Schools, clubs and hall operators want players to practise shooting alone, without chasing the ball. They need a basketball rebounding and passing machine: it stands under the hoop, collects made and missed shots, and passes the balls back one at a time to chosen spots on the court. The operator owns several machines, runs them daily in dusty indoor halls and pays for the repairs. One person must be able to set a machine up, fold it and roll it into the store. Children stand near it, so fingers must be kept off moving parts.

The maker is a small sports-equipment works whose trade is welded steel. No single forming tool may cost more than €10,000. The machine should cost no more than €1,700 to make, for a selling price near €3,600.

| Need | Target or limit |
|---|---|
| Volume | 600 a year |
| Balls | sizes 6 and 7 (230 to 248 mm), 0.62 kg; up to three in play |
| Pass | 4 to 10 m, arriving 1.4 to 2.0 m high |
| Directions | at least 15, spread over 180° |
| Rate | a ball every 3 s or faster |
| Catching mouth | at least 1.9 m wide and 1.2 m deep, its edge above the 3.05 m hoop |
| Store door, clear opening | 1.0 m wide, 2.1 m high |
| Mass | up to 160 kg |
| Hand force to raise or fold | up to 120 N |
| Supply | 230 V, 280 W rated; also the operator's 24 V battery |
| Emergency stop | within a player's reach; throwing parts below a tenth of their speed in 6 s |
| Repairs | hand tools only; fuses and plugs reached without lifting the machine; worn throwing parts changed by two people in 2 h |

**Design reasoning**

## What the pass demands

The ball leaves about 0.72 m above the floor. To arrive 1.4 m high at 10 m, it needs 11.8 m/s at 27° elevation. A 4 m pass at 35° needs 7.4 m/s. I design for 12 m/s.

People load the machine too. A player leans on the frame with 150 N at 1.475 m, which tips with 221 N m. With the castors under the posts, the machine's 1,393 N would act at least 206 mm inside the wheels while the launcher faces forward, and resist sideways with 287 N m. Turned to a wing, the launcher moves the weight about 65 × 0.17 / 142 = 0.08 m sideways; 176 N m would be left, and the player would tip the machine. So castors and road wheels always touch the floor at least 0.37 m from the middle, which gives 1,393 × 0.29 = 404 N m. Backward, the castors can stand only 0.248 m behind the swivel axis, so the weight must act less than 0.248 − 221 / 1,393 = 0.09 m behind it; this has to be worked out. The castors hang under 10 mm plates that reach out past the posts. The road wheels run outside the base cover, which is closed beside them, so no hand gets in to the gear. If one wheel carries half the weight, the 20 mm axle sees 697 N × 0.165 m = 115 N m, or 146 MPa. S235 would leave a factor of 1.5 against yield, so the axle is S355, with 2.4. A castor plate sees 697 N × 0.23 m = 160 N m, or 107 MPa. Someone may also pull down on the net's edge with 50 N.

## Choosing the layout

| Question | Chosen | Alternative | Why the alternative loses |
|---|---|---|---|
| Throwing | two driven wheels | one wheel against a plate | the rim must run at 24 m/s, 3,140 rpm, and the ball gets 950 rpm of backspin |
| | | spring arm | energy varies from 17 to 45 J, so the preload needs its own drive |
| Catching | net on folding poles | fixed frame | a 1.9 m mouth can't pass a 1.0 m door |
| Releasing balls | two swinging fingers | pocket wheel | even two pockets make it 496 mm across; the longer finger reaches only 198 |
| Elevation | five seats, set by hand | motor | another gearbox and driver, against the cost aim |
| Housing | formed sheet | injection moulding | tools for shells this large exceed €10,000 |

Only the launcher turns. The mast and net stay at the hoop, and balls fall down the swivel axis, so the feed works in every direction.

## Gripping the ball

Each wheel is 150 mm across, hollowed by 2 mm to centre the ball. At 12 m/s it turns at 12 / 0.073 = 164 rad/s, or 1,570 rpm. The 120 W motors give 0.55 N m at 2,100 rpm and drive the wheels directly.

The steel flywheel and tread have 0.014 kg m². A pass takes 0.62 × 12 / 2 × 0.073 = 0.27 N m s from each wheel, about 12% of its speed. The motor restores it in 0.27 / 0.55 = 0.5 s.

The gap adjusts from 190 to 220 mm with an M8 screw. At 190 mm a 248 mm ball presses with roughly 98 × 56 mm × 0.06 MPa = 330 N; I use 400 N. The longest pass takes 45 J / (2 × 0.2 m) = 112 N along each rim, or 0.56 of a mean nip of 200 N. A smaller ball is squeezed less and needs more friction, so the grip must be tested.

Each motor hangs from one side plate of the head. The nip therefore bends the frame with 400 N × 0.15 m = 60 N m. Three 28 × 4 mm tubes tie the 6 mm plates together. If one tube took it all, it would see 38 MPa. A 112 mm strip of plate would see 60,000 / 672 = 89 MPa at every pass, so fatigue at its welds and windows must be calculated. Rolled guards run 2.5 mm from the treads at the port. Through the open cage, a child can still reach the treads from above, and the gate's fingers, so the need to keep fingers off moving parts is missed here. A closed casing must surround cage and gate down to the hood. Its shape has to be worked out: round the lower finger, which swings out to 211 mm from the swivel axis, past the front rail, 1 mm ahead of the cage, and between the net poles. So has the way it opens for a jammed ball.

## Turning and aiming

About 65 kg turns (an estimate). At 66°/s, the launcher would need 2.7 + 0.5 = 3.2 s from wing to wing, over the 3 s for a ball, so it turns at 90°/s. With a gyration radius of 0.25 m, reaching this in 0.5 s takes 65 × 0.25² × 1.57 / 0.5 = 13 N m, plus some 2 N m of friction. The worm motor, with 3.5 N m at 75 rpm, and a 5:1 gear pair give 15 N m. A sealed slewing ring carries the launcher; the leads pass through its bore and a 100 mm hole in the deck.

The motor's clutch slips at 6 N m. The launcher thus yields to 6 × 5 / 0.505 = 59 N at its nose, plus friction. At full speed the nose moves at 0.8 m/s with 5 J behind it, which the clutch doesn't take up; this knock must be tested. At full swing the hood's rim stands 24 mm off a post, and at 35° elevation the tilt knob passes one by about 12 mm. ISO 13854 asks for 25 mm where a finger could be crushed, so knob, rim or posts must change before release. The gaps to the net poles need the same check.

A knob with a conical nose locks the head at 19, 23, 27, 31 or 35°.

## One ball at a time

The lower finger holds the first ball. As it swings away, the upper finger enters the waist below the second; its height suits both ball sizes. Three balls rubbing on the finger need about 18 N × 0.5 × 0.17 m = 1.5 N m; the gear motor gives 5 N m and at full speed swings 65° in 0.18 s. The feed column is held at two heights, 193 mm apart, so a ball's blow doesn't hang on one weld.

## Raising the net

A hand lever lifts a carrier on the mast. The four net poles stand on it and spread through guide plates as they rise. The lifted parts weigh about 140 N; with the rubbing of pads and guides I count 170 N (an estimate). At mid-swing that means 170 × 0.26 / 0.328 = 135 N at the handle, over the limit. A 400 N gas spring, 62 mm from the pivot, takes up to 25 N m off the lever. The worst point is then about 130° from upright, with (43 − 12) N m / 0.328 m = 95 N, friction included.

With the 50 N pull, its own weight and a kilogram of net, a front pole sees about 98 N m at its guide. In 28 × 1.2 mm tube that is 98,000 / 649 = 151 MPa. S235 would leave a factor of 1.6 against yield, so the poles are S355, with 2.4.

## Materials and processes at 600 a year

| Pieces | Material | Process and what it asks |
|---|---|---|
| Chassis, mast, guide frame | S235 tube | sawn, drilled, welded, powder-coated; closed tubes need vents |
| Plates, brackets, column | S235 sheet | laser-cut, some bent; threads masked |
| Axle, turntable, cheeks, ties, gate fingers, poles | S355 | laser-cut or sawn; cheeks bent |
| Base cover, tub, hood, scoop | ABS | vacuum-formed, then trimmed; mostly 3 to 3.5° of draft on the housing |
| Flywheels | S235 | turned, broached |
| Treads | TPU | moulded onto the flywheels |
| Pole guides, carrier pads | acetal | laser-cut; slide without grease |
| Slide bushes | phosphor bronze | turned |
| Pole collars | ABS | small injection mould |

Motors, slewing ring, road wheels, castors, gas spring, sensors, switches and power supply are bought, so the operator can replace them.

## Power and leads

All drives run on 24 V, so a switch can select mains supply or battery. Peaks add up to 8 + 8 + 4 + 3 = 23 A, and the control takes about 1.3 A; the supply gives 25 A. Launcher leads rise through the slewing ring with slack for the swing. Mast leads meet at one 16-pole plug. The stop button drops the relays, whose back contacts lay a brake resistor across each wheel motor.

## Building and opening it

The chassis is welded first, then takes the wheels, slewing ring, gear and swivel drive. Next come the electrical tray, rear panel and base cover. The turntable, tub and cheeks follow, then the bench-built head and the hood. The mast slides over two stubs and takes four M8 bolts. The thin upper pole tubes, the stop button and the net go on last.

A rear hatch of 130 × 130 mm reaches fuses and plugs. The hood sits under the feed column, so changing a tread means unplugging and lifting off the mast. I accept this for a one-piece hood.

## Check against the brief

| Target | Verdict |
|---|---|
| Balls | met for single balls: 270 mm clear in the cage, 260 mm in the scoop; whether several bridge over the 332 mm net collar is to be tested |
| Pass length and height | speed available: 15 m/s at the rim at 2,000 rpm; grip to be tested |
| Directions | met: 17, every 11.25° |
| Rate | met for passes to the same or a neighbouring spot: gate, fall and wheel recovery take under 2 s; from wing to wing, 180° at 90°/s takes 2 s, plus 0.5 s for starting and stopping; the gate's 0.18 s and the ball's fall of 0.64 m in 0.36 s would make it 3.04 s, so the controller opens the gate 0.3 s before the launcher stops; the resulting 2.7 s is to be tested |
| Mouth | size met between the upper hooks: about 2.1 × 1.34 m; height met at front and sides, 3.26 m or more, but missed at the rear, where the edge hangs from lower hooks at 3.04 m and sags to about 2.95 m; moved to the upper rear hooks, at 3.40 m, it would catch under the hoop's bracket as the net rises, so the buyer must decide before release whether the backboard may close this side |
| Door | met at 902 × 1,972 mm, only with the five thin pole tubes taken out; the sensor pole otherwise stands 2,595 mm high; castors that swing round in the doorway, with both brake pedals outward, take 2 × (400 + 93) = 986 mm, which leaves 7 mm a side |
| Mass | met: 142 kg |
| Hand force | about 95 N estimated, with friction; to be tested, as is one person's handling of net and pole tubes |
| 280 W | to be tested; the drives can draw 18.4 A × 24 V = 442 W, but wheels need rated torque only briefly |
| 24 V battery | met: socket and switch; the battery's lead comes with the machine and has a 25 A fuse at the battery's end; the model below leaves out both lead and fuse |
| Stop | reach met, 1,020 mm up; slowing estimated at 5 s, to be tested |
| Repairs | fuses and plugs met; hand tools suffice for the wheels, which screws hold; 2 h for treads to be tested |
| Cost | not costed; formed shells, hand tilt and bought drives serve it; before release the machine must be priced against €1,700 and each forming tool against €10,000 |

Other weak spots: a ball resting on the wheels before they start can stall them, so the gate waits until both are at speed. The swivel and gate drivers carry their 4 A and 3 A only for short moves and shut down hot in a lasting jam. The slewing ring is sealed against dust, but the supply's fan draws hall air through the base, which needs a filter or a set cleaning interval.

The model below still has the open cage, the low rear edge and the narrow gaps at the posts. All three hold up its release.

design.py (build123d, millimetres) builds the pieces and their assembly, and ends with product, the parts list, where each made piece names the folder of its shop programs. Part 1 of 5:

FILE: design.py
"""Basketball rebounding and passing machine. The swivel axis is z, the throw goes toward +x."""
import functools
import math

from build123d import *


def sin(a):
    return math.sin(math.radians(a))


def cos(a):
    return math.cos(math.radians(a))


def tan(a):
    return math.tan(math.radians(a))


SIDES = (-1, 1)
CLEAR = {3: 3.4, 4: 4.5, 5: 5.5, 6: 6.6, 8: 9, 10: 11}  # clearance holes by thread
PITCH = {3: 0.5, 4: 0.7, 5: 0.8, 6: 1, 8: 1.25, 10: 1.5}
RIVET_HOLE, RIVET_HEAD, CLINCH_HOLE = 7, 0.6, 6.4  # M5 nuts for thin tube and sheet
VENT = 4.2  # lets the weld gas out of a closed tube

# Formed shells
WALL, BASE_WALL = 3, 2.8
BASE_BOTTOM, BASE_TOP, BASE_REAR, BASE_DRAFT = 118, 400, -245, 3
DECK_TIER = (232, 518, BASE_TOP, 190, 24)  # half width, nose, top, radius of the nose, edge radius
FENDER_TIER = (271, 482, 366, 160, 26)
NOSE_X, NOSE_R, NOSE_TOP, NOSE_DRAFT, NOSE_EDGE = 320, 222, 392, 8, 24
SKIRT_HALF, SKIRT_NOSE, SKIRT_CORNER, SKIRT_EDGE = 282, 549, 72, 14
SKIRT_LINE = ((-400, 338), (-105, 338), (-22, 178), (243, 178), (297, 236), (403, 236), (457, 178), (650, 178))  # it rises over the axle
BASE_HOLE_R = 125
GRILLE_Z, GRILLE_W, GRILLE_ARCS = 390, 14, ((92, 24), (132, 26), (172, 31))  # radius, half angle
TUB_FLOOR, TUB_R, TUB_NOSE, TUB_DRAFT, TUB_FLARE = 410, 198, 497, 3, 1.4
TUB_OPENING = (-160, 460, 168)  # rear, front, half width
TUB_FLUTES = ((224, 505, 40, 7), (310, 495, 40, 7), (392, 478, 40, 7), (16, 630, 30, 4))  # x, top, radius, depth
GRIP = (490, 450, 11)  # the finger recess in front: top, radius, depth
HOOD_RIM, HOOD_TOP, HOOD_R, HOOD_NOSE, HOOD_DRAFT, CORNER_R = 550, 1090, 222, 505, 3.5, 88
BEAD_LINE, BEAD_BEND, BEAD_OUT = ((-300, 727), (70, 727), (215, 590), (600, 590)), 130, 7
RIM_DROP, TUB_DROP = 40, 14  # the hood's rim and the tub's edge under the bead line
FLANK_LINE, FLANK_ROOT = ((25, 720), (25, 895), (160, 895), (300, 720)), 760
FACE_TOP_X, FACE_SLOPE, FACE_EDGE = 150, 53, 40
FACE = Plane((FACE_TOP_X, 0, HOOD_TOP), x_dir=(0, 1, 0), z_dir=(sin(FACE_SLOPE), 0, cos(FACE_SLOPE)))
PORT_AT, PORT_SIZE, LINER_FLANGE, LINER_DEPTH = -406, (153, 157), 8, 10  # down the face; half width and half height
LINER_T, LINER_ROOT = 1.5, 1.5
DROP_R = 138  # the ball's way in
PANEL_LINE, PANEL_T = ((149, -22), (139, -122), (88, -200), (0, -232)), 3
WINDOW_AT, WINDOW_SIZE = -102, (204, 140)  # behind the panel
BADGE_Z, BADGE_SIZE = 607, (200, 22)

# Chassis
RAIL, RAIL_WALL, RAIL_Y, RAIL_Z, RAIL_FRONT = 40, 2, 180, 130, 440
RAIL_TOP = RAIL_Z + RAIL / 2
MAST_X, POST_Y, POST = -278, 236, 50
RAIL_REAR = MAST_X + RAIL / 2
UPRIGHT_X = (-140, 220)
DECK_T, STANDOFF_L = 6, 60
DECK_TOP = BASE_TOP - BASE_WALL - STANDOFF_L
DECK_Z = DECK_TOP - DECK_T
CASTOR_Y, CASTOR_Z, CASTOR_PLATE_T, CASTOR_BOLTS = 400, 100, 10, (61.5, 51.5)  # however they swivel, the castors touch the floor 370 from the middle or farther out
STUB, STUB_L, STUB_SLEEVE, POST_BOLTS = 45, 160, (12, 45.6), (175, 245)
LEAD_IN = 20  # the slant on the ends of the stubs and of the guide tube
SOCKET, SOCKET_L = 35, 242
AXLE_X, AXLE_Z, AXLE_D, AXLE_L, LUG_T = 350, 100, 20, 812, 5
ROAD_D, ROAD_W, ROAD_HUB, ROAD_Y = 200, 50, 58, 341
COVER_SCREWS = [(x, s * 170) for x in (-90, 170) for s in SIDES]
TRAY_X, NOSE_PLATE_X, TRAY_T = (-262, 336), (364, 541), 2  # the floor of the base, behind the axle and ahead of it
FLOOR_Y, CASTOR_BAY = 274, (-229, 146)  # its half width, and its cut-out for the castor plates
LUG_SLOTS, LUG_SLOT = [(AXLE_X, s * (RAIL_Y + RAIL / 2 + LUG_T / 2)) for s in SIDES], (96, LUG_T + 6)  # the axle's lugs pass through it
TRAY_TOP = RAIL_TOP - RAIL - RIVET_HEAD  # it hangs under the rails, and drops out with the board and the supply
TRAY_Z = TRAY_TOP - TRAY_T
TRAY_SCREWS, NOSE_SCREWS = [[(x, s * RAIL_Y) for x in row for s in SIDES] for row in ((-195, 40, 285), (378, 422))]
FLOOR_SCREWS = TRAY_SCREWS + NOSE_SCREWS
SUPPLY_AT, BOARD_AT, BOARD_SIZE, BOARD_T, BOARD_LIFT = (128, 20), (-50, 0), (160, 200), 1.6, 10
BOARD_HOLES = [(a * 74, b * 94) for a in (-1, 0, 1) for b in (-1, 0, 1)]
REAR_T, REAR_Z, PANEL_STAY_D = 2, RAIL_TOP + 1, 16
REAR_SCREWS = [(s * RAIL_Y, z) for s in SIDES for z in (175, 315)]
DECK_EARTH_AT = (-150, -100)
INLET_AT, SOURCE_AT, DC_AT, MAST_SOCKET_AT, EARTH_AT = (-80, 215), (-140, 290), (-80, 290), (120, 360), (-140, 200)  # y, z on the rear panel
HATCH_AT, HATCH, HATCH_LAP = (96, 245), (130, 130), 20  # a hand reaches the board's plugs and fuses through it
HATCH_SCREWS = [(a * 50, b * (HATCH[1] + HATCH_LAP) / 2) for a in SIDES for b in SIDES]

# Swivel
RING_BORE, RING_RACE, RING_D, RING_H, RING_STEP = 120, 170, 220, 22, 2
RING_INNER_BOLTS = [(72 * cos(a), 72 * sin(a)) for a in range(30, 360, 60)]
RING_OUTER_BOLTS = [(98 * cos(a), 98 * sin(a)) for a in range(0, 360, 60)]
MODULE, GEAR_TEETH, PINION_TEETH, BACKLASH, GEAR_T, GEAR_BORE = 2, 150, 30, 0.15, 12, 150
GEAR_Z = DECK_TOP + RING_STEP + RING_H
PINION_X = MODULE * (GEAR_TEETH + PINION_TEETH) / 2
PINION_HUB, PINION_HUB_L, PINION_W, PINION_BORE = 30, 18, 14, 12
PINION_KEY, PINION_KEYWAY = 4, PINION_BORE / 2 + 1.8  # DIN 6885
WORM_BOLTS, WORM_PLATE_BOLTS = [(a * 26, b * 26) for a in SIDES for b in SIDES], [(a * 52, b * 20) for a in SIDES for b in SIDES]
WORM_PLATE_T = 5
WORM_Z = DECK_Z - WORM_PLATE_T
DOG_R, BUFFER_ANGLE, BUFFER_D, BUFFER_CORE, SWIVEL = 132, 81.5, 20, 10, 90  # the dog meets a buffer one degree past the range
HOME_R, HOME_ANGLE, HOME_ARC, HOME_SLOT, HOME_GAP = 128, -65, 95, 20, 2  # the home switch sees a slot in the gear to the left of the middle, and steel to the right
TABLE_T = 5
TABLE_Z = TUB_FLOOR - TABLE_T
PILLAR_AF, PILLAR_L, PILLAR_STUD, PILLAR_TAP = 18, TABLE_Z - GEAR_Z - GEAR_T, 24, 14
CLIP_T, CLIP_LEG, CLIPS = 1.2, 8, ((12, 20, -100, 180), (10, 110, 55, -70))  # P-clips for the leads: size, x, y, bearing of the screw
TUB_SCREWS = [(-178, 0), *[(x, s * 182) for x in (100, 372) for s in SIDES]]

# Yoke and throwing head. In the head, u runs along the throw and v up across it, from the tilt axis.
PIVOT_X, PIVOT_Z, ELEVATION, TILT = 205, 874, 27, 9
CHEEK_Y, CHEEK_T, CHEEK_FOOT = 158, 5, 48
CHEEK_LINE = ((70, 0), (320, 0), (258, 470), (120, 585), (-5, 585), (-5, 520), (70, 330))  # x, height above the table
CHEEK_WINDOW = ((145, 90), (240, 90), (232, 260), (125, 260))
CHEEK_BOLTS, CHEEK_BOLT_Y = (90, 160, 230, 300), 126
STAY_X, STAY_T, STAY_W, STAY_BOTTOM, STAY_FLANGE, STAY_BOLTS = 40, 3, 150, 945, 26, (-25, 25)
STAY_BOLT_Z = 965
HOOD_SCREWS = [(STAY_X + a * 65, s * 150) for a in SIDES for s in SIDES]
SIDE_Y, SIDE_T = 150, 6
SIDE_LINE = ((27, 124), (57, 66), (57, -385), (-15, -446), (-140, -400), (-372, -160), (-288, 104), (-120, 70))
SIDE_WINDOWS = (((-90, 25), (-240, 45), (-305, -135), (-165, -135), (-150, -50)), ((-85, -150), (20, -85), (20, -215), (-85, -215)))
TIES, TIE_D, TIE_WALL = ((-2, 93), (-125, -368), (-338, -146)), 28, 4  # they carry the nip from side to side
CLAMP_AT, CLAMP_SLEEVE_D, CLAMP_SLEEVE_L, TILT_STEP = (-135, -121), 24, 57, 4
CLAMP_TIP, CLAMP_NOSE, CLAMP_CONE_L, CLAMP_NOSE_L = 11.6, 16.2, 3, 4.5  # the conical nose draws the head into the nearest of five seats
TRUNNION_D, TRUNNION_L, TRUNNION_PILOT, BUSH_D = 20, 7.5, (10.2, 4), 23
WHEEL_D, WHEEL_W, TREAD, RIM_BORE, WEB_W, SHAFT_D, KEY = 150, 60, 8, 90, 24, 14, 5
GAP, GAP_TRAVEL = 205, 15  # between the treads; a size 7 ball is 242
HOLLOW, LAND = 2, 5  # of each tread, which centres the ball, and the flat at its edges
LOWER_V = -(GAP + WHEEL_D - 2 * HOLLOW)
GUARD_R, GUARD_T, GUARD_W, GUARD_BACK = WHEEL_D / 2 + 2.5, 2, 78, 4  # a finger guard lies close round the front of each wheel
GUARD_START, GUARD_ARC, WING_ROOT = -70, 96, 30  # from the throw toward the ball; its wing widens toward the pod
MOTOR_Y, MOTOR_D, MOTOR_L, MOTOR_PILOT = 40, 90, 100, 40
MOTOR_BOLTS = [(33 * cos(a), 33 * sin(a)) for a in range(45, 360, 90)]
POD_D, POD_T, POD_FLANGE, POD_LEAD_D, POD_LEAD_AT = 100, 6, 112, 16, 14
POD_L = SIDE_Y - POD_T - MOTOR_Y
POD_BOLTS = [(a * 45, b * 45) for a in SIDES for b in SIDES]
SLIDE_LINE, SLIDE_PINS, SLIDE_PIN_D = ((56, 105), (56, -32), (24, -56), (-26, -100), (-48, -100), (-58, -90), (-58, 105)), ((-44, 72), (44, 72), (-44, -72)), 10
SLIDE_FLANGE, SLIDE_PLAY = (18, 2), 0.4  # a bush's flange, across and thick, and the play under it, which the thickest plate of a lot needs
SLIDE_TAIL, SLIDE_TAIL_V = 26, 60  # it reaches up to the gap screw, which stands above the ball's way
GAP_SCREW_U, GAP_SCREW_Y, GAP_NUT_V, GAP_NUT, GAP_LUG_V, GAP_LUG_T = 27, 135, 44, 12, 76, 8
GAP_SCREW_L, GAP_HEAD_D, GAP_HEAD_L, GAP_KEY, GAP_SOCKET, GAP_SOCKET_HOLE = 60, 14, 40, 6, 7, 11
KEY_HOLE, KEY_HOLE_X = 12, PIVOT_X + GAP_SCREW_U / cos(ELEVATION) - (HOOD_TOP - WALL / 2 - PIVOT_Z) * tan(ELEVATION)  # in the hood, in line with the gap screw at the middle tilt
SCOOP_CENTRE, SCOOP_R, SCOOP_TROUGH = (20, 70), 240, 130  # the trough closes on the upper wheel, which rolls even a slow ball into the nip
SCOOP_CHORD, SCOOP_ANGLE, SCOOP_X, SCOOP_W = 260, 57, (-250, 205), 282
SCOOP_SCREWS = [(x, s * 131) for x in (-175, 155) for s in SIDES]
CLEAT_X, CLEAT_KNEE, CLEAT_T, CLEAT_PLAY, CLEAT_CORNER = (-235, 190), 130, 5, 4, 3  # the scoop's flange lies on two cleats, close round its trough
DISPLAY_AT, DISPLAY_SIZE, KEY_AT, KEY_PITCH = -66, (150, 30), -128, 24
PANEL_BOARD_SIZE = (194, 130)
KEYS = [((i - 3) * KEY_PITCH, KEY_AT + j * KEY_PITCH / 2) for j in (1, -1) for i in range(7)]
PANEL_SCREWS = [(a * 90, WINDOW_AT + b * 58) for a in SIDES for b in SIDES] + [(a * 1.5 * KEY_PITCH, KEY_AT) for a in SIDES]

# Mast and guide frame
FRAME, FRAME_WALL, FRAME_Z, FRAME_W, FRAME_FRONT = 30, 2, 1475, 790, 159
FRAME_LOW, FRAME_TOP, FRAME_Y = FRAME_Z - FRAME / 2, FRAME_Z + FRAME / 2, (FRAME_W - FRAME) / 2
POST_BOTTOM, CAP_T = 115, 3
GUIDE_BOTTOM = RAIL_TOP + FRAME / 2 * tan(LEAD_IN)  # the guide tube's toe stands in its socket, and the mast's bolt holes line up
STOP_AT, STOP_PLATE_T = (MAST_X - 14, 300, 1020), 4  # the stop button's box on the far post
POST_TIES = (460, 860, 1260)  # for the leads on the far post
SIDE_RAIL_END, TONGUE, TONGUE_L, FRONT_BOLTS = 139, 25, 110, (52, 105)
GUIDE_Z, GUIDE_T, GUIDE_PLAY = FRAME_TOP + RIVET_HEAD, 8, 0.8
REAR_GUIDE_SCREWS, FRONT_GUIDE_SCREWS = ((MAST_X, 275), (MAST_X, FRAME_Y), (-205, FRAME_Y)), ((10, FRAME_Y), (FRAME_FRONT, FRAME_Y), (FRAME_FRONT, 305))

# Lever and pole carrier
LEVER_X, LEVER_Z, LEVER_L, CRANK, LEVER_W, LEVER_T, LEVER_Y, LEVER_SWING = -312, 1390, 328, 260, 25, 8, 74, 171.5
LOCK_Z, BRACKET_Y, HANDLE_D, LEVER_PIN_D = 1593, 65, 20, 12
HANDLE_BACK = 16  # leaves 26 for the fingers behind the sensor pole
RAMP_L, RAMP_H, RAMP_W = 15, 6, 24  # pushes the lock's pin back as the lever comes home
NET_SWITCH_Z = LOCK_Z - 45  # tells the controller that the net is up
STRUT_EAR, STRUT_Y, STRUT_FOOT_Z, EAR_BAR = (-30, 54), 54, 1082, (25, 20)  # the gas spring runs from an ear on the lever to the guide tube
FOOT_PLATE_Z, FOOT_PLATE_T, CLEVIS_HOLE_Z, CLEVIS = 946, 6, 26, (36, 35, 40, 3)  # clevis: length, width, height, thickness
FOOT_Z = FOOT_PLATE_Z + FOOT_PLATE_T + CLEVIS_HOLE_Z
SLEEVE, SLEEVE_Z, SLEEVE_L, END_T, PAD_T, PAD_SCREW_Y = 40, 918, 100, 4, 6, 31
LIFT_BAR = 16
LIFT_X, LIFT_Z = MAST_X - (SLEEVE + LIFT_BAR) / 2, FOOT_PLATE_Z + FOOT_PLATE_T + LIFT_BAR / 2  # just ahead of the lever's pivot, so it stands past centre
LINK_L, LINK_W, LINK_Y = math.hypot(LIFT_X - LEVER_X, LEVER_Z + CRANK - LIFT_Z), 20, 83.4

# Poles: foot x and y, bearing, lean from upright, how far it folds, lower tube, upper tube, hooks along the pole
FRONT_POLE = dict(x=-273, y=142, bearing=31.5, lean=36.7, fold=16.2, lower=1590, upper=1775, hooks=(2980,))
REAR_POLE = dict(x=-254, y=70, bearing=82, lean=23, fold=11.5, lower=1390, upper=1465, hooks=(2615, 2225))
POLE_D, INNER_D, POLE_WALL, POLE_HEEL, OVERLAP, BUTTON_DOWN = 28, 25, 1.2, 14, 180, 80
COLLAR_GRIP, COLLAR_LIP, COLLAR_WALL = 30, 30, 3
SENSOR_LOWER, SENSOR_UPPER = 440, 1065
HOOK_D, HOOK_SHANK, HOOK_R, HOOK_TIP = 4, 30, 7, 18

# Ball cage and feed gate
COLLAR_R, COLLAR_Z, FOOT_RING_R, FOOT_RING_Z, RING_ROD = 172, 1665, 149, 1270, 12
FOOT_RING_ARC = 312  # its ends lie in the column's flanges
CAGE_R, CAGE_ROD, CAGE_KNEE, CAGE_ANGLES = 139, 8, 1500, (0, 60, 120, 240, 300)
COLUMN_X, COLUMN_W, COLUMN_DEPTH, COLUMN_T, COLUMN_Z, COLUMN_L = -208, 140, 83, 3, 1185, 527
COLUMN_ARMS = (FRAME_Z, 1282)  # one on the rear rail, one on the guide tube behind the paddle where the balls land
MOUNT_HOLES, MOUNT_T = [(a * 48, b * 23) for a in SIDES for b in SIDES], 8
COLUMN_BOLTS = [(y, arm + z) for arm in COLUMN_ARMS for y, z in MOUNT_HOLES]
GATE_X, GATE_SWING, GATE_D, GATE_JOURNAL = -170, 65, 25, 16
FINGER_Z, FINGER_T, FLAG_R, TAIL_W = (1228, 1472), (12, 8), 30, 12  # lower and upper
FINGER_HUB_R, FINGER_NECK, PADDLE_R = 24, 36, 28  # the ball lands flat on the paddle, so its blow doesn't turn the gate
UPPER_FINGER = ((-20, -16), (0, -22), (108, -9), (108, 9), (0, 22), (-20, 16))  # it enters the waist between two balls of size 6 or 7
FINGER_SLOTS = ((1225, 1243, -170), (1449, 1483, -158))  # in the column's flanges: bottom, top, rear end
SHELF_Z, SHELF_X, SHELF_T, SHELF_FLANGE, SHELF_PLAY = (1190, 1486), (-200, -150), 5, 36, 0.8
MOTOR_SHELF_Z, MOTOR_SHELF_T = 1526, 4
EYE_AT, INDEX_Z = (40, 1330), FINGER_Z[0] + FINGER_T[0] / 2  # ball-ready and gate sensors
SHELF_SCREWS, COVER_LEG_SCREWS = [(z + 26, x) for z in SHELF_Z for x in (-190, -160)], ((1560, -158), (1636, -158))  # z, x
MOTOR_COVER_X, MOTOR_COVER_Z, MOTOR_COVER_L, MOTOR_COVER_T, GATE_LEAD_AT = -140, 1536, 120, 2, (30, 1650)
GATE_MOTOR_BOLTS = [(16 * cos(a), 16 * sin(a)) for a in range(45, 360, 90)]

# Standard parts, by thread
CAP_HEAD = {4: 7, 5: 8.5, 6: 10, 8: 13}  # ISO 4762
BUTTON_HEAD = {3: (5.7, 1.65), 4: (7.6, 2.2), 5: (9.5, 2.75), 6: (10.5, 3.3), 8: (14, 4.4)}  # ISO 7380: across, high
ACROSS_FLATS = {3: 5.5, 5: 8, 6: 10, 8: 13, 12: 18, 16: 24, 20: 30}
HEX_HEAD = {6: 4, 8: 5.3}  # ISO 4017
TOOTH_T, EARTH_NUT, TERMINAL_T, TERMINAL_L = 0.6, 4.7, 0.75, 11  # DIN 6798 and ISO 4032 M5, and a ring terminal from its stud to its wire
LOCK_NUT = {3: (2.4, 4), 5: (4.7, 6.2), 6: (5.2, 7), 8: (6.8, 9.2)}  # height of the hexagon, over all
WELD_NUT = {8: (14, 6.5, 10.5), 10: (17, 8, 12.5)}  # DIN 929: across flats, high, its hole in the plate
SENSOR_L, WHEEL_SEAT = 45, MOTOR_Y - WEB_W / 2  # an M12 sensor's barrel; the wheel motor's shaft shoulder

# Where the leads land on the boards
MAIN_PLUGS = {"supply": (-52, -88), "upper wheel": (70, -68), "lower wheel": (70, -30), "swivel": (70, 46), "gate": (70, 76),
              "stop": (-72, 34), "panel": (-72, 49), "upper speed": (-72, 65), "lower speed": (-72, 80),
              "ball": (-58, 92), "index": (-44, 92), "basket": (-30, 92), "net": (-16, 92), "home": (14, 92), "encoder": (30, 92)}
PANEL_PLUG = (-86, 28)

# Net
NET_CELLS, NET_ROWS, NET_CORD, NET_ROPE = 9, 20, 3, 5
NET_SAG = {"front": 60, "side": 130, "rear": 90}

# Swivel castor, bought; sizes from its data sheet
CASTOR_D = 75  # wheel diameter
CASTOR_W = 25  # tread width
CASTOR_PL = 77  # plate length
CASTOR_PW = 67  # plate width
CASTOR_PT = 2.5  # plate thickness
CASTOR_HOLE = 8.2  # bolt hole
CASTOR_OFF = 30  # axle behind the swivel axis
CASTOR_HUB = 32  # hub length, between the fork's legs
CASTOR_AXLE = 8  # axle bolt
CASTOR_T = 2.5  # fork sheet thickness
CASTOR_RACE = 50  # diameter of the swivel bearing
CASTOR_RH = 9  # height of the swivel bearing
CASTOR_RIVET = (-45, 0, -19.75)  # the brake pedal's pivot

# Power supply, bought; sizes from its data sheet
SUPPLY_L = 225  # length
SUPPLY_W = 124  # width
SUPPLY_H = 41  # height
SUPPLY_HOLES = [[-75.0, -25.0], [-75.0, 25.0], [75.0, -25.0], [75.0, 25.0]]  # threaded holes in the base, x and y
SUPPLY_THREAD = 4  # their thread
SUPPLY_SCREW_IN = 4  # how deep a screw may enter the base
SUPPLY_ENDS = 9  # screw terminals
SUPPLY_PITCH = 9.5  # terminals, centre to centre
SUPPLY_STEP = 17  # length of the terminals' end
SUPPLY_VENTS = [15, 13]  # ventilation holes along and across
SUPPLY_VENT_X = 26.5  # middle of the ventilation holes
SUPPLY_FAN = [60]  # fan diameter

# Mains inlet, bought; sizes from its data sheet
INLET_W = 50  # overall width
INLET_H = 51.5  # overall height
INLET_CORE = 31  # width of the flange without its screw lugs
INLET_T = 3  # flange thickness
INLET_CUT_W = 27.5  # cut-out width
INLET_CUT_H = 47.5  # cut-out height
INLET_CUT_R = 2  # largest corner radius of the cut-out
INLET_SCREWS = [-20, 20]  # screws from the middle, along x
INLET_SCREW = 3.4  # screw hole, countersunk for M3
INLET_Y = -13.5  # middle of the inlet from the middle of the cut-out
INLET_FUSE_Y = [0.3]  # middle of the fuse drawer
INLET_SWITCH_Y = 14  # middle of the switch
INLET_TILT = 9  # the rocker's tilt to either side
INLET_BEHIND = 24  # depth of the body behind the panel's outside
INLET_TAB = 4.8  # tab width, 0.8 thick
INLET_TAB_L = 8  # tab length

# Stop button, bought; sizes from its data sheet
STOP_D = 22  # threaded body in the hole
STOP_COLLAR = 29.5  # collar diameter
STOP_COLLAR_H = 11  # collar height
STOP_HEAD = 40  # mushroom head diameter
STOP_HEAD_H = 19  # head height
STOP_RISE = 39  # head's top above the panel
STOP_TRAVEL = 5  # travel to the latch
STOP_MAX_PANEL = 5  # thickest panel
STOP_NUT = 29  # fixing ring diameter
STOP_NUT_H = 6  # fixing ring height
STOP_DEEP = 47  # depth behind the panel's front
STOP_BLOCK_W = 10  # width of one contact block
STOP_BLOCK_L = 38  # length of the contact blocks
STOP_BLOCKS = 2  # contact blocks side by side
STOP_SCREW = 5.5  # head of a terminal screw, turned from behind

# Box for the stop button, bought; sizes from its data sheet
BOX, BOX_H, BOX_BASE_H, BOX_WALL, BOX_ENTRY = 68, 53, 27, 2, 16  # square, whole height, height of its base, wall, cable entry
BOX_SCREWS = ((-20, -27), (20, 27))

# Gas spring, bought; sizes from its data sheet
STRUT_L, STRUT_STROKE = 385, 150  # between the eyes when it is out, and its stroke
STRUT_ROD, STRUT_TUBE, STRUT_BODY = 8, 18, 192  # rod and tube across, the tube's length
STRUT_PIN, STRUT_EYE, STRUT_T, STRUT_END = 8.1, 16, 10, 20  # an eye: its hole, across, thick, and from its middle to its shoulder
STRUT_SEAT = STRUT_T / 2 + 0.1  # from its middle plane to the faces that its screws seat on

# Gate motor, bought; sizes from its data sheet
GATE_MOTOR_D = 42  # gearbox diameter
GATE_MOTOR_MOTOR = 41.8  # motor diameter
GATE_MOTOR_GEAR = 50  # gearbox length, longer with each stage
GATE_MOTOR_CAN = 67  # motor length behind it
GATE_MOTOR_SHAFT = 8  # shaft diameter
GATE_MOTOR_FLAT = 7  # shaft thickness at the flat
GATE_MOTOR_CUT = 16  # length of the flat
GATE_MOTOR_E = 22  # shaft length from the front face
GATE_MOTOR_BOSS = 25  # centring boss diameter
GATE_MOTOR_BH = 2.5  # centring boss height
GATE_MOTOR_PCD = 32  # bolt circle
GATE_MOTOR_N = 4  # tapped holes
GATE_MOTOR_MS = 4  # thread of the holes
GATE_MOTOR_DEEP = 8  # depth of the holes

# Tilt knob, bought; sizes from its data sheet
KNOB_D = 63  # diameter over the lobes
KNOB_H = 42  # height
KNOB_HUB = 20  # hub diameter
KNOB_HUB_H = 21  # hub's face to the lobes' underside
KNOB_THREAD = 10  # thread diameter
KNOB_PITCH = 1.5  # thread pitch
KNOB_STUD = 80  # stud length below the hub

# Snap button, bought; sizes from its data sheet
SNAP_D, SNAP_STAND, SNAP_PUSH = 8, 4, 4.2  # the button, how far it stands out of the thin tube, and its travel
SNAP_L, SNAP_W, SNAP_T = 48, 11, 0.6  # its leaf spring

# Shoulder screw, bought; sizes from its data sheet
SHOULDER_SCREW, SHOULDER_NECK = {8: (6, 11, 13, 5.5), 10: (8, 13, 16, 7)}, 2.6  # by shoulder: thread, its length, head across and high

# Lever lock, bought; sizes from its data sheet
LOCK_D = 12  # body's thread
LOCK_PITCH = 1.5  # thread pitch, fine
LOCK_PIN = 6  # pin diameter, hardened, -0.02 to -0.05
LOCK_TRAVEL = 6  # the pin stands out by, and draws back by
LOCK_THREAD = LEVER_T  # thread length under the hexagon
LOCK_AF = 14  # hexagon across flats
LOCK_HEX = 7  # hexagon height
LOCK_KNOB = 25  # knob diameter
LOCK_KNOBH = 24  # knob height

# Axle cap, bought; sizes from its data sheet
AXLE_CAP_D = 33  # cap diameter
AXLE_CAP_H = 11.5  # cap height
AXLE_CAP_T = 0.5  # cap sheet
AXLE_CAP_SPRING = 0.45  # spring washer's sheet
AXLE_CAP_TEETH = 9  # teeth


LOW = (Align.CENTER, Align.CENTER, Align.MIN)
HIGH = (Align.CENTER, Align.CENTER, Align.MAX)


def at(x, y, z, way=(0, 0, 1), across=None):
    """The place of a piece whose z runs along way and whose x runs along across."""
    return Plane((x, y, z), x_dir=across or ((1, 0, 0) if abs(way[0]) < 0.9 else (0, 0, 1)), z_dir=way).location


def upright(y):
    """The place of a plate that is drawn in x and z, with its thickness from y toward -y."""
    return Plane.XZ.offset(-y).location


def polar(r, angle):
    return (r * cos(angle), r * sin(angle))


def rounded_outline(points, radius):
    with BuildSketch() as outline:
        Polygon(*points, align=None)
        fillet(outline.vertices(), radius)
    return outline.sketch if outline.face().normal_at().Z > 0 else Sketch([-outline.face()])


def turned(points):
    """The solid of a half section given as (radius, z)."""
    with BuildPart() as part:
        with BuildSketch(Plane.XZ):
            Polygon(*points, align=None)
        revolve(axis=Axis.Z)
    return part.part


HEAD = Pos(PIVOT_X, 0, PIVOT_Z) * Rot(0, -ELEVATION, 0)
CLAMP_R, CLAMP_ANGLE = math.hypot(*CLAMP_AT), math.degrees(math.atan2(CLAMP_AT[1], CLAMP_AT[0])) + ELEVATION


def tilt_slot(width, half=TILT):
    """The arc that the tilt clamp runs along, in the side view."""
    with BuildSketch() as slot:
        with BuildLine(mode=Mode.PRIVATE) as line:
            CenterArc((PIVOT_X, PIVOT_Z), CLAMP_R, CLAMP_ANGLE - half, 2 * half)
        SlotArc(line.wire(), width)
    return slot.sketch


def square_tube(size, wall, length, holes=()):
    """Along z. Each hole is (z, bearing, diameter, through both walls)."""
    with BuildPart() as tube:
        with BuildSketch():
            RectangleRounded(size, size, 2 * wall)
            RectangleRounded(size - 2 * wall, size - 2 * wall, wall, mode=Mode.SUBTRACT)
        extrude(amount=length)
        for z, bearing, d, both in holes:
            with Locations(at(0, 0, z, (*polar(1, bearing), 0), (0, 0, 1))):
                Cylinder(d / 2, 2 * size, align=(Align.CENTER,) * 3 if both else LOW, mode=Mode.SUBTRACT)
    return tube.part


def round_tube(d, wall, length, holes=()):
    """Along z, with holes as in a square tube; without a wall it is a rod."""
    with BuildPart() as tube:
        with BuildSketch():
            Circle(d / 2)
            if wall:
                Circle(d / 2 - wall, mode=Mode.SUBTRACT)
        extrude(amount=length)
        for z, bearing, size, both in holes:
            with Locations(at(0, 0, z, (*polar(1, bearing), 0), (0, 0, 1))):
                Cylinder(size / 2, 2 * d, align=(Align.CENTER,) * 3 if both else LOW, mode=Mode.SUBTRACT)
    return tube.part


def channel(width, height, t):
    """A bent U that stands on y = 0 and opens toward +y; the inside radius is one thickness."""
    with BuildSketch() as section:
        with Locations((0, height)):
            RectangleRounded(width, 2 * height, 2 * t)
            RectangleRounded(width - 2 * t, 2 * height - 2 * t, t, mode=Mode.SUBTRACT)
        Rectangle(width, height, align=(Align.CENTER, Align.MIN), mode=Mode.INTERSECT)
    return section.sketch


def angle(leg, height, t, radius):
    """A bent L with its heel at the origin."""
    with BuildSketch() as section:
        Polygon((0, 0), (leg, 0), (leg, t), (t, t), (t, height), (0, height), align=None)
        fillet(section.vertices().sort_by_distance((t, t, 0))[0], radius)
        fillet(section.vertices().sort_by_distance((0, 0, 0))[0], radius + t)
    return section.sketch


def holes(places, d):
    with BuildSketch() as circles, Locations(*places):
        Circle(d / 2)
    return circles.sketch


def involute_teeth(teeth):
    """A spur gear of 20 degrees with a tooth on +x."""
    pitch_r = MODULE * teeth / 2
    base, tip, root = pitch_r * cos(20), pitch_r + MODULE, pitch_r - 1.25 * MODULE
    roll = lambda r: math.degrees(math.sqrt(max(r * r / base / base - 1, 0)) - math.acos(min(base / r, 1)))
    half = lambda r: 90 / teeth - math.degrees(BACKLASH / 2 / pitch_r) + roll(pitch_r) - roll(r)
    low = root + 0.35 * MODULE
    foot = half(low) + math.degrees(0.22 * MODULE / root)
    with BuildSketch() as gear:
        with BuildLine(mode=Mode.PRIVATE) as tooth:
            for s in SIDES:
                Line(polar(root, s * foot), polar(low, s * half(low)))
                ThreePointArc(*[polar(r, s * half(r)) for r in (low, pitch_r, tip)])
            RadiusArc(polar(tip, half(tip)), polar(tip, -half(tip)), tip)
            RadiusArc(polar(root, 360 / teeth - foot), polar(root, foot), root)
        add(Face(Wire([e.rotate(Axis.Z, 360 * k / teeth) for k in range(teeth) for e in tooth.edges()])))
    return gear.sketch


# ---------------------------------------------------------------- formed shells
# Each body takes an inset: 0 gives the outside, WALL the forming tool's face.

def housing_plan(z, radius, nose, corner, flare=0):
    """Round behind the swivel axis, square in front of it."""
    x, y = -radius * sin(flare), radius * cos(flare)
    wide = y + (nose - x) * tan(flare)
    with BuildSketch(Plane.XY.offset(z)) as plan:
        with BuildLine():
            FilletPolyline((x, -y), (nose, -wide), (nose, wide), (x, y), radius=corner)
            ThreePointArc((x, y), (-radius, 0), (x, -y))
        make_face()
    return plan.sketch


def under_line(points, radius, drop):
    """In the side view, all that lies more than drop under a flowing line."""
    with BuildSketch(Plane.XZ) as side:
        with BuildLine():
            FilletPolyline(*points, radius=radius)
            Polyline(points[-1], (points[-1][0], 0), (points[0][0], 0), points[0])
        make_face()
        if drop:
            offset(amount=-drop)
    return side.sketch


def upper_rim(part, above):
    """The edge along which the walls of a part meet its flowing top."""
    edges = [e for f in part.faces() if abs(f.normal_at().Z) < 0.1 for e in f.edges() if e.bounding_box().min.Z > above]
    return max(Wire.combine(edges), key=lambda w: w.length).edges()


def blended(first, second, radius, keep):
    """Two bodies as one, with a fillet in the crease between them."""
    with BuildPart() as both:
        add(first)
        add(second)
        fillet([e for e in new_edges(first, second, combined=both.part) if keep(e.bounding_box())], radius)
    return both.part


def hood_half_width(z):
    return HOOD_R - (z - HOOD_RIM) * tan(HOOD_DRAFT)


@functools.cache
def hood_body(inset, low):
    grow = (HOOD_RIM - low) * tan(HOOD_DRAFT) - inset
    with BuildPart() as crown:
        extrude(housing_plan(low, HOOD_R + grow, HOOD_NOSE + grow, CORNER_R + grow), HOOD_TOP - inset - low, taper=HOOD_DRAFT)
        split(bisect_by=FACE.offset(-inset), keep=Keep.BOTTOM)
        fillet([e for e in crown.faces().filter_by(FACE)[0].edges() if e.center().Z < HOOD_TOP - 20], FACE_EDGE - inset)
        fillet(crown.faces().sort_by(Axis.Z)[-1].edges(), 14 - inset)
    grow += BEAD_OUT
    with BuildPart() as bead:
        extrude(housing_plan(low, HOOD_R + grow, HOOD_NOSE + grow, CORNER_R + grow), 800 - low, taper=HOOD_DRAFT)
        extrude(under_line(BEAD_LINE, BEAD_BEND, inset), 300, both=True, mode=Mode.INTERSECT)
        fillet(upper_rim(bead, HOOD_RIM + 30), 10 - inset)
    flank = Plane((0, inset - hood_half_width(FLANK_ROOT), FLANK_ROOT), x_dir=(1, 0, 0), z_dir=(0, -cos(1), sin(1)))
    outline = rounded_outline([(x, z - FLANK_ROOT) for x, z in FLANK_LINE], 30)
    with BuildPart() as swell:  # a raised flank that grows out of the wall toward the top
        with BuildSketch(flank):
            add(outline)
        with BuildSketch(flank.offset(-8)):
            add(outline)
            offset(amount=22)
        loft(ruled=True)
        split(bisect_by=Plane.XY.offset(FLANK_ROOT - 10))
        mirror(about=Plane.XZ)
    with BuildPart() as body:
        add(blended(crown.part, bead.part, 8 + inset, lambda box: box.min.Z > HOOD_RIM + 10))
        add(swell.part)
    return body.part


def make_hood():
    with BuildPart() as hood:
        add(hood_body(0, HOOD_RIM))
        add(hood_body(WALL, HOOD_RIM - 20), mode=Mode.SUBTRACT)
        extrude(under_line(BEAD_LINE, BEAD_BEND, RIM_DROP + 0.02), 300, both=True, mode=Mode.SUBTRACT)
        with BuildSketch(FACE):
            with Locations((0, PORT_AT)):
                add(port_outline(LINER_ROOT + 0.3))
            with Locations((0, WINDOW_AT)):
                RectangleRounded(*WINDOW_SIZE, 12)
        extrude(amount=10, both=True, mode=Mode.SUBTRACT)
        with BuildSketch(Plane.XY.offset(HOOD_TOP)):
            Circle(DROP_R)
            with Locations(*HOOD_SCREWS):
                Circle(CLEAR[5] / 2)
            add(holes([(KEY_HOLE_X, GAP_SCREW_Y)], KEY_HOLE))  # for the hexagon key that sets the gap
        extrude(amount=-10, mode=Mode.SUBTRACT)
        with BuildSketch(upright(HOOD_R + 10)):
            add(tilt_slot(CLAMP_SLEEVE_D + 4))  # for the tilt knob
        extrude(amount=40, mode=Mode.SUBTRACT)
    return hood.part


def port_outline(grow):
    """The oval of the port, or one that is larger by grow all round."""
    with BuildSketch() as port:
        RectangleRounded(2 * (PORT_SIZE[0] + grow), 2 * (PORT_SIZE[1] + grow), PORT_SIZE[1] - 12 + grow)
    return port.sketch


@functools.cache
def tub_body(inset, top):
    floor, grow = TUB_FLOOR + inset, inset * tan(TUB_DRAFT) - inset
    with BuildPart() as tub:
        extrude(housing_plan(floor, TUB_R + grow, TUB_NOSE + grow, CORNER_R + grow, TUB_FLARE), top - floor, taper=-TUB_DRAFT)
        flutes = [((x, s * (TUB_R + x * tan(TUB_FLARE))), s * 90, *rest) for x, *rest in TUB_FLUTES for s in SIDES]
        for (x, y), facing, end, radius, depth in (*flutes, ((TUB_NOSE, 0), 0, *GRIP)):
            lean = TUB_DRAFT + math.degrees(math.atan(depth / (end - TUB_FLOOR)))
            with Locations(Pos(x, y, TUB_FLOOR) * Rot(0, 0, facing) * Pos(-depth, 0, 0) * Rot(0, lean, 0) * Pos(radius, 0, 0)):
                Cylinder(radius + inset, 2 * (end - TUB_FLOOR) + 80, mode=Mode.SUBTRACT)
        fillet(tub.faces().sort_by(Axis.Z)[0].edges(), 6 - inset)
    return tub.part


def make_tub():
    top = BEAD_LINE[0][1] - TUB_DROP
    with BuildPart() as tub:
        add(tub_body(0, top + 5))
        add(tub_body(WALL, top + 20), mode=Mode.SUBTRACT)
        extrude(under_line(BEAD_LINE, BEAD_BEND, TUB_DROP), 300, both=True, mode=Mode.INTERSECT)
        with BuildSketch(Plane.XY.offset(TUB_FLOOR - 1)):
            add(tub_opening())
            with Locations(*TUB_SCREWS):
                Circle(CLEAR[5] / 2)
        extrude(amount=WALL + 2, mode=Mode.SUBTRACT)
    return tub.part


def tub_opening():
    rear, front, half = TUB_OPENING
    return rounded_outline(((rear, -half / 2), (rear / 2, -half), (front, -half), (front, half), (rear / 2, half), (rear, half / 2)), 40)


def base_tier(half, nose, top, radius, edge, inset, low):
    grow = (BASE_BOTTOM - low) * tan(BASE_DRAFT) - inset
    with BuildPart() as tier:
        with BuildSketch(Plane.XZ) as side:
            Polygon((-400, low), (nose + grow, low), (nose + grow - (top - inset - low) * tan(BASE_DRAFT), top - inset), (-400, top - inset), align=None)
            fillet(side.vertices().group_by(Axis.Y)[-1].sort_by(Axis.X)[-1], radius - inset)
        extrude(amount=half + 20, both=True)
        for s in SIDES:
            split(bisect_by=Plane((0, s * (half + grow), low), z_dir=(0, s * cos(BASE_DRAFT), sin(BASE_DRAFT))), keep=Keep.BOTTOM)
        sides = [f for f in tier.faces() if abs(f.normal_at().Y) > 0.9]
        fillet([e for f in sides for e in f.edges() if e.center().Z > low + 1 and e.center().X > -300], edge - inset)
    return tier.part


@functools.cache
def base_body(inset, low):
    with BuildPart() as nose:
        with BuildSketch(Plane.XY.offset(low)), Locations((NOSE_X, 0)):
            Circle(NOSE_R + (BASE_BOTTOM - low) * tan(NOSE_DRAFT) - inset)
        extrude(amount=NOSE_TOP - inset - low, taper=NOSE_DRAFT)
        fillet(nose.faces().sort_by(Axis.Z)[-1].edges(), NOSE_EDGE - inset)
    grow = (BASE_BOTTOM - low) * tan(BASE_DRAFT) - inset
    with BuildPart() as skirt:
        with BuildSketch(Plane.XY.offset(low)), Locations((SKIRT_NOSE / 2 - 185, 0)):
            RectangleRounded(SKIRT_NOSE + 370 + 2 * grow, 2 * (SKIRT_HALF + grow), SKIRT_CORNER + grow)
        extrude(amount=BASE_TOP - low, taper=BASE_DRAFT)
        extrude(under_line(SKIRT_LINE, 60, inset), 300, both=True, mode=Mode.INTERSECT)
        fillet(upper_rim(skirt, BASE_BOTTOM + 30), SKIRT_EDGE - inset)
    rear = Plane.YZ.offset(BASE_REAR - 20 - inset)
    tiers = [t.solid().split(rear) for t in (base_tier(*DECK_TIER, inset, low), base_tier(*FENDER_TIER, inset, low), skirt.part)]
    seen = lambda box: box.max.Z > low + 1 and box.max.X > BASE_REAR
    body = blended(tiers[0], tiers[1], 10 + inset, seen)
    body = blended(body, nose.part, 14 + inset, seen)
    return blended(body, tiers[2], 6 + inset, seen)


def grille():
    with BuildSketch() as slots:
        for radius, half in GRILLE_ARCS:
            with BuildLine(mode=Mode.PRIVATE) as line:
                CenterArc((0, GRILLE_Z), radius, -90 - half, 2 * half)
            SlotArc(line.wire(), GRILLE_W)
    return slots.sketch


def make_base_cover():
    with BuildPart() as cover:
        add(base_body(0, BASE_BOTTOM - 10))
        add(base_body(BASE_WALL, BASE_BOTTOM - 20), mode=Mode.SUBTRACT)
        split(bisect_by=Plane.XY.offset(BASE_BOTTOM))
        split(bisect_by=Plane.YZ.offset(BASE_REAR))
        with BuildSketch(Plane.YZ.offset(450)):
            add(grille())
        extrude(amount=120, mode=Mode.SUBTRACT)
        with BuildSketch(Plane.XY.offset(BASE_TOP)):
            Circle(BASE_HOLE_R)
            with Locations(*COVER_SCREWS):
                Circle(CLEAR[6] / 2)
        extrude(amount=-10, mode=Mode.SUBTRACT)
    return cover.part


def liner_body(inset, low):
    """The port liner as it is formed, on its flange: the collar stands into the hood."""
    with BuildPart() as liner:
        with BuildSketch(Plane.XY.offset(low)):
            add(port_outline(LINER_FLANGE + 15))
        extrude(amount=LINER_T - inset - low)
        with BuildSketch(Plane.XY.offset(LINER_T - inset)):
            add(port_outline(-inset))
        extrude(amount=LINER_DEPTH + 8, taper=3)
        fillet(liner.faces().filter_by(Plane.XY).sort_by(Axis.Z)[1].inner_wires().edges(), LINER_ROOT + inset)
    return liner.part


def make_port_liner():
    with BuildPart() as liner:
        add(liner_body(0, -1))
        add(liner_body(LINER_T, -2), mode=Mode.SUBTRACT)
        extrude(port_outline(LINER_FLANGE), LINER_T + LINER_DEPTH, mode=Mode.INTERSECT)
    return liner.part


def scoop_body(inset, low):
    """A trough that curves down and under the upper wheel, on its flange."""
    with BuildPart() as flange, Locations((0, 0, low)):
        Box(120 - 2 * SCOOP_X[0], SCOOP_W + 158, WALL - inset - low, align=LOW)
    with BuildPart() as trough:
        with BuildSketch(Plane((0, 0, -SCOOP_CHORD), x_dir=(-1, 0, 0), z_dir=(0, 0, 1))), Locations((SCOOP_R, 0)), Locations(Rot(0, 0, 180)):
            Circle(SCOOP_TROUGH + WALL - inset)
        revolve(axis=Axis((0, 0, -SCOOP_CHORD), (0, 1, 0)), revolution_arc=180)
        split(bisect_by=Plane.XY.offset(low + 0.2))
    return blended(flange.part, trough.part, 2 + inset, lambda box: box.min.Z > low + 0.3)


def make_scoop():
    with BuildPart() as scoop:
        add(scoop_body(0, -1))
        add(scoop_body(WALL, -2), mode=Mode.SUBTRACT)
        with Locations((sum(SCOOP_X) / 2, 0, -5)):
            Box(SCOOP_X[1] - SCOOP_X[0], SCOOP_W, 200, align=LOW, mode=Mode.INTERSECT)
        with Locations(*[(x, y, 0) for x, y in SCOOP_SCREWS]):
            Cylinder(CLEAR[5] / 2, 2 * WALL + 1, mode=Mode.SUBTRACT)
    return scoop.part


def make_panel():
    (x0, y0), (x1, y1), (x2, y2), (x3, y3) = PANEL_LINE
    with BuildPart() as panel:
        with BuildSketch() as shield:
            with BuildLine():
                Line((-x0, y0), (x0, y0))
                for s in SIDES:
                    flank = RadiusArc((s * x0, y0), (s * x1, y1), s * 540)
                    TangentArc((s * x1, y1), (s * x2, y2), tangent=flank % 1)
                ThreePointArc((-x2, y2), (x3, y3), (x2, y2))
            make_face()
            fillet(shield.vertices().group_by(Axis.Y)[-1], 8)
            with Locations((0, DISPLAY_AT)):
                RectangleRounded(DISPLAY_SIZE[0] + 1, DISPLAY_SIZE[1] + 1, 1, mode=Mode.SUBTRACT)
            with Locations(*KEYS):
                Circle(5.5, mode=Mode.SUBTRACT)
            with Locations(*PANEL_SCREWS):
                Circle(CLEAR[3] / 2, mode=Mode.SUBTRACT)
        extrude(amount=PANEL_T, dir=(0, 0, 1))
    return panel.part


def make_name_plate():
    with BuildPart() as plate:
        with BuildSketch():
            RectangleRounded(*BADGE_SIZE, 4)
        extrude(amount=1)
    return plate.part


# ---------------------------------------------------------------- chassis

def make_side_rail():
    return square_tube(RAIL, RAIL_WALL, RAIL_FRONT - RAIL_REAR, [(x - RAIL_REAR, 180, RIVET_HOLE, False) for x, y in FLOOR_SCREWS if y > 0])


def make_rear_member():
    return square_tube(RAIL, RAIL_WALL, 2 * RAIL_Y + RAIL)


def make_front_member():
    return square_tube(RAIL, RAIL_WALL, 2 * RAIL_Y - RAIL, [(40, 180, VENT, False)])


def make_upright():
    return square_tube(RAIL, RAIL_WALL, DECK_Z - RAIL_TOP, [(40, 0, VENT, False)])


def make_panel_stay():
    with BuildPart() as stay:
        Cylinder(PANEL_STAY_D / 2, UPRIGHT_X[0] - RAIL / 2 - BASE_REAR - REAR_T, align=LOW)
        with Locations(at(0, 0, 0, (0, 0, -1))):
            Hole(5 / 2, 12)
    return stay.part


def make_post_stub():
    with BuildPart() as stub:
        add(square_tube(STUB, 2, STUB_L + STUB / 2, [(z - CASTOR_Z - CASTOR_PLATE_T, 90, STUB_SLEEVE[0] + 0.1, True) for z in POST_BOLTS]))
        split(bisect_by=Plane((0, 0, STUB_L), z_dir=(0, -sin(LEAD_IN), cos(LEAD_IN))), keep=Keep.BOTTOM)
    return stub.part


def make_stub_sleeve():
    """Keeps a post's bolt from crushing the tubes."""
    return round_tube(STUB_SLEEVE[0], 1.5, STUB_SLEEVE[1])


def make_guide_socket():
    return square_tube(SOCKET, 2, SOCKET_L, [(20, 180, VENT, False)])


def make_castor_plate():
    with BuildPart() as plate:
        with BuildSketch():
            with Locations((0, -104)):
                RectangleRounded(90, 292, 8)  # from under the rear member, past the post, to the castor
            with GridLocations(*CASTOR_BOLTS, 2, 2):
                Circle(8 / 2, mode=Mode.SUBTRACT)
        extrude(amount=CASTOR_PLATE_T)
    return plate.part


def make_axle_lug():
    with BuildPart() as lug:
        with BuildSketch():
            add(rounded_outline(((-45, 43), (-45, 10), (-18, -24), (18, -24), (45, 10), (45, 43)), 6))
            Circle((AXLE_D + 0.3) / 2, mode=Mode.SUBTRACT)
        extrude(amount=LUG_T)
    return lug.part


def make_axle():
    return round_tube(AXLE_D, 0, AXLE_L)


def make_axle_spacer():
    return round_tube(25, 2, ROAD_Y - RAIL_Y - RAIL / 2 - LUG_T - 0.5)


def make_deck():
    rear, front = UPRIGHT_X
    with BuildPart() as deck:
        with BuildSketch():
            with Locations(((rear + front) / 2, 0)):
                RectangleRounded(front - rear + 56, 2 * RAIL_Y + 56, 10)
            with Locations((40, -RAIL_Y - 28), (40, RAIL_Y + 28)):
                RectangleRounded(200, 130, 30, mode=Mode.SUBTRACT)
            Circle(50, mode=Mode.SUBTRACT)  # for the harness
            add(holes(RING_INNER_BOLTS, CLEAR[8]), mode=Mode.SUBTRACT)
            add(holes(COVER_SCREWS, CLEAR[6]), mode=Mode.SUBTRACT)
            add(holes([polar(DOG_R, s * BUFFER_ANGLE) for s in SIDES], 8), mode=Mode.SUBTRACT)
            add(holes([polar(HOME_R, HOME_ANGLE)], 12), mode=Mode.SUBTRACT)  # M12 x 1 home switch
            with Locations((PINION_X, 0)):
                RectangleRounded(72, 72, 10, mode=Mode.SUBTRACT)  # the motor comes out downward with its pinion on
                add(holes(WORM_PLATE_BOLTS, 6), mode=Mode.SUBTRACT)
            add(holes([DECK_EARTH_AT], CLEAR[5]), mode=Mode.SUBTRACT)
        extrude(amount=DECK_T)
    return deck.part


def make_motor_plate():
    """Its slots set the backlash."""
    with BuildPart() as plate:
        with BuildSketch():
            RectangleRounded(130, 84, 8)
            Circle(24.2 / 2, mode=Mode.SUBTRACT)
            add(holes(WORM_BOLTS, CLEAR[5]), mode=Mode.SUBTRACT)
            with Locations(*WORM_PLATE_BOLTS):
                SlotCenterToCenter(2, CLEAR[6], mode=Mode.SUBTRACT)
        extrude(amount=WORM_PLATE_T)
    return plate.part

def make_tray():
    (rear, front), (bay_x, bay_y) = TRAY_X, CASTOR_BAY
    half = [(rear, bay_y), (bay_x, bay_y), (bay_x, FLOOR_Y), (front, FLOOR_Y)]
    with BuildPart() as tray:
        with BuildSketch():
            add(rounded_outline([*[(x, -y) for x, y in half], *reversed(half)], 4))
            add(holes(TRAY_SCREWS, CLEAR[5]), mode=Mode.SUBTRACT)
            with Locations(*LUG_SLOTS):
                Rectangle(*LUG_SLOT, mode=Mode.SUBTRACT)
            with Locations(SUPPLY_AT), GridLocations(50, 150, 2, 2):
                Circle(CLEAR[4] / 2, mode=Mode.SUBTRACT)
            with Locations(BOARD_AT), Locations(*BOARD_HOLES):
                Circle(CLEAR[3] / 2, mode=Mode.SUBTRACT)
            with Locations(BOARD_AT), GridLocations(74, 0, 2, 1), GridLocations(16, 0, 3, 1):
                SlotOverall(120, 6, rotation=90, mode=Mode.SUBTRACT)  # air for the board
        extrude(amount=TRAY_T)
    return tray.part


def make_nose_plate():
    rear, front = NOSE_PLATE_X
    with BuildPart() as plate:
        with BuildSketch() as outline:
            with Locations((rear, 0)):
                Rectangle(front - rear, 2 * FLOOR_Y, align=(Align.MIN, Align.CENTER))
            fillet(outline.vertices().group_by(Axis.X)[-1], SKIRT_CORNER - 8)
            fillet(outline.vertices().group_by(Axis.X)[0], 4)
            with Locations(*LUG_SLOTS):
                Rectangle(*LUG_SLOT, mode=Mode.SUBTRACT)
            add(holes(NOSE_SCREWS, CLEAR[5]), mode=Mode.SUBTRACT)
        extrude(amount=TRAY_T)
    return plate.part


def make_rear_panel():
    """x across the machine, y up from the floor, z forward."""
    deck, fender, top = DECK_TIER[0] - 22, FENDER_TIER[0] - 20, BASE_TOP - 5
    half = [(RAIL_Y + 18, REAR_Z), (RAIL_Y + 18, REAR_Z + 12), (fender, REAR_Z + 12), (fender, 335), (deck + 18, 355), (deck, 355), (deck, top - 14), (deck - 16, top)]
    with BuildPart() as panel:
        with BuildSketch():
            Polygon(*half, *[(-x, y) for x, y in reversed(half)], align=None)
            with Locations(INLET_AT):
                RectangleRounded(INLET_CUT_W, INLET_CUT_H, 1, mode=Mode.SUBTRACT)  # IEC 60320 C14 inlet with switch and fuse
                add(holes([(x, 0) for x in INLET_SCREWS], CLEAR[3]), mode=Mode.SUBTRACT)
            for place, d in ((SOURCE_AT, 12.2), (DC_AT, 16.2), (MAST_SOCKET_AT, 20.2)):
                add(holes([place], d), mode=Mode.SUBTRACT)
            add(holes([*REAR_SCREWS, EARTH_AT], CLEAR[5]), mode=Mode.SUBTRACT)
            with Locations(HATCH_AT):
                RectangleRounded(*HATCH, 12, mode=Mode.SUBTRACT)
                add(holes(HATCH_SCREWS, CLINCH_HOLE), mode=Mode.SUBTRACT)
        extrude(amount=REAR_T)
    return panel.part


def make_hatch():
    with BuildPart() as hatch:
        with BuildSketch():
            RectangleRounded(HATCH[0] + HATCH_LAP / 2, HATCH[1] + 2 * HATCH_LAP, 6)
            add(holes(HATCH_SCREWS, CLEAR[5]), mode=Mode.SUBTRACT)
            with GridLocations(12, 0, 9, 1):
                SlotOverall(100, 5, rotation=90, mode=Mode.SUBTRACT)  # vents
        extrude(amount=REAR_T)
    return hatch.part


# ---------------------------------------------------------------- swivel and yoke

def make_swivel_gear():
    with BuildPart() as gear:
        with BuildSketch():
            add(involute_teeth(GEAR_TEETH))
            Circle(GEAR_BORE / 2, mode=Mode.SUBTRACT)
            add(holes(RING_OUTER_BOLTS, 8.2), mode=Mode.SUBTRACT)  # close, to centre the gear
            add(holes([(-DOG_R, 0)], 8), mode=Mode.SUBTRACT)
            with BuildSketch(mode=Mode.SUBTRACT) as slot:
                with BuildLine():
                    arcs = [CenterArc((0, 0), HOME_R + s * HOME_SLOT / 2, HOME_ANGLE, -HOME_ARC) for s in SIDES]
                    for end in (0, 1):
                        Line(arcs[0] @ end, arcs[1] @ end)
                make_face()
                fillet(slot.vertices(), 3)
        extrude(amount=GEAR_T)
    return gear.part


PINION_BLANK = ((PINION_HUB / 2 - 0.5, 0), (PINION_HUB / 2, 0.5), (PINION_HUB / 2, PINION_HUB_L), (MODULE * (PINION_TEETH / 2 + 1), PINION_HUB_L), (MODULE * (PINION_TEETH / 2 + 1), PINION_HUB_L + PINION_W))


def make_pinion():
    with BuildPart() as pinion:
        add(turned(((0, 0), *PINION_BLANK[:3], (0, PINION_HUB_L))))
        with BuildSketch(Plane.XY.offset(PINION_HUB_L)):
            add(involute_teeth(PINION_TEETH))
        extrude(amount=PINION_W)
        Cylinder(PINION_BORE / 2, 80, mode=Mode.SUBTRACT)
        with Locations(at(0, 0, PINION_HUB_L / 2, (0, 1, 0))):
            Cylinder(5 / 2, PINION_HUB, align=LOW, mode=Mode.SUBTRACT)  # set screw
        Box(PINION_KEYWAY, PINION_KEY, 80, align=(Align.MIN, Align.CENTER, Align.CENTER), mode=Mode.SUBTRACT)
    return pinion.part


PILLAR = ((0, -PILLAR_STUD), (3.2, -PILLAR_STUD), (4, 0.8 - PILLAR_STUD), (4, 0), (0, 0))


def make_pillar():
    """Its stud centres the gear and clamps it on the ring, before the cover goes on."""
    with BuildPart() as pillar:
        add(hexagon(PILLAR_AF, PILLAR_L))
        add(turned(PILLAR))
        with Locations((0, 0, PILLAR_L)):
            Hole(8 / 2, PILLAR_TAP)
    return pillar.part


def make_stop_dog():
    return round_tube(14, 2.5, 10)


def make_turntable():
    with BuildPart() as table:
        with BuildSketch():
            add(housing_plan(0, TUB_R - 7, TUB_NOSE - 14, CORNER_R - 8, TUB_FLARE))
            Circle(55, mode=Mode.SUBTRACT)  # for the harness
            add(holes(RING_OUTER_BOLTS, CLEAR[8]), mode=Mode.SUBTRACT)
            add(holes([(x, s * CHEEK_BOLT_Y) for x in CHEEK_BOLTS for s in SIDES], 5), mode=Mode.SUBTRACT)
            add(holes(TUB_SCREWS, 5), mode=Mode.SUBTRACT)
            add(holes([Vector(x, y) + polar(d / 2 + CLIP_LEG, way) for d, x, y, way in CLIPS], 4), mode=Mode.SUBTRACT)
            with Locations((290, 0)), GridLocations(22, 0, 13, 1):
                SlotOverall(170, 10, rotation=90, mode=Mode.SUBTRACT)  # air and dirt pass, a finger doesn't
        extrude(amount=TABLE_T)
    return table.part


def cheek(slotted):
    """x forward, y up from the turntable, the foot toward +z."""
    (rear, _), (front, _), *upper = CHEEK_LINE
    with BuildPart() as plate:
        with BuildSketch(Plane.YZ.offset(rear)):
            add(angle(30, CHEEK_FOOT, CHEEK_T, 1.2 * CHEEK_T))
        extrude(amount=front - rear)
        with BuildSketch() as web:
            Polygon((rear, 30), (front, 30), *upper, align=None)
            fillet([v for v in web.vertices() if v.Y > 30.5], 25)
            add(rounded_outline(CHEEK_WINDOW, 25), mode=Mode.SUBTRACT)
            with Locations((0, -TUB_FLOOR)):
                add(holes([(PIVOT_X, PIVOT_Z)], BUSH_D), mode=Mode.SUBTRACT)
                add(holes([(STAY_X + x, STAY_BOLT_Z) for x in STAY_BOLTS], 5), mode=Mode.SUBTRACT)
                if slotted:
                    add(tilt_slot(CLAMP_TIP + 0.4, 2 * TILT_STEP), mode=Mode.SUBTRACT)  # the knob's stud stops in the end seats
                    with Locations((PIVOT_X, PIVOT_Z)), PolarLocations(CLAMP_R, 5, CLAMP_ANGLE - 2 * TILT_STEP, 5 * TILT_STEP):
                        Circle((CLAMP_NOSE + 0.4) / 2, mode=Mode.SUBTRACT)
        extrude(amount=CHEEK_T)
        with Locations(*[at(x, 0, CHEEK_Y + CHEEK_T - CHEEK_BOLT_Y, (0, 1, 0)) for x in CHEEK_BOLTS]):
            Cylinder(CLEAR[5] / 2, 2 * CHEEK_T + 2, mode=Mode.SUBTRACT)
    return plate.part


def make_left_cheek():
    return cheek(True)


def make_right_cheek():
    with BuildPart() as plate:
        add(cheek(False))
        mirror(about=Plane.YZ, mode=Mode.REPLACE)
    return plate.part
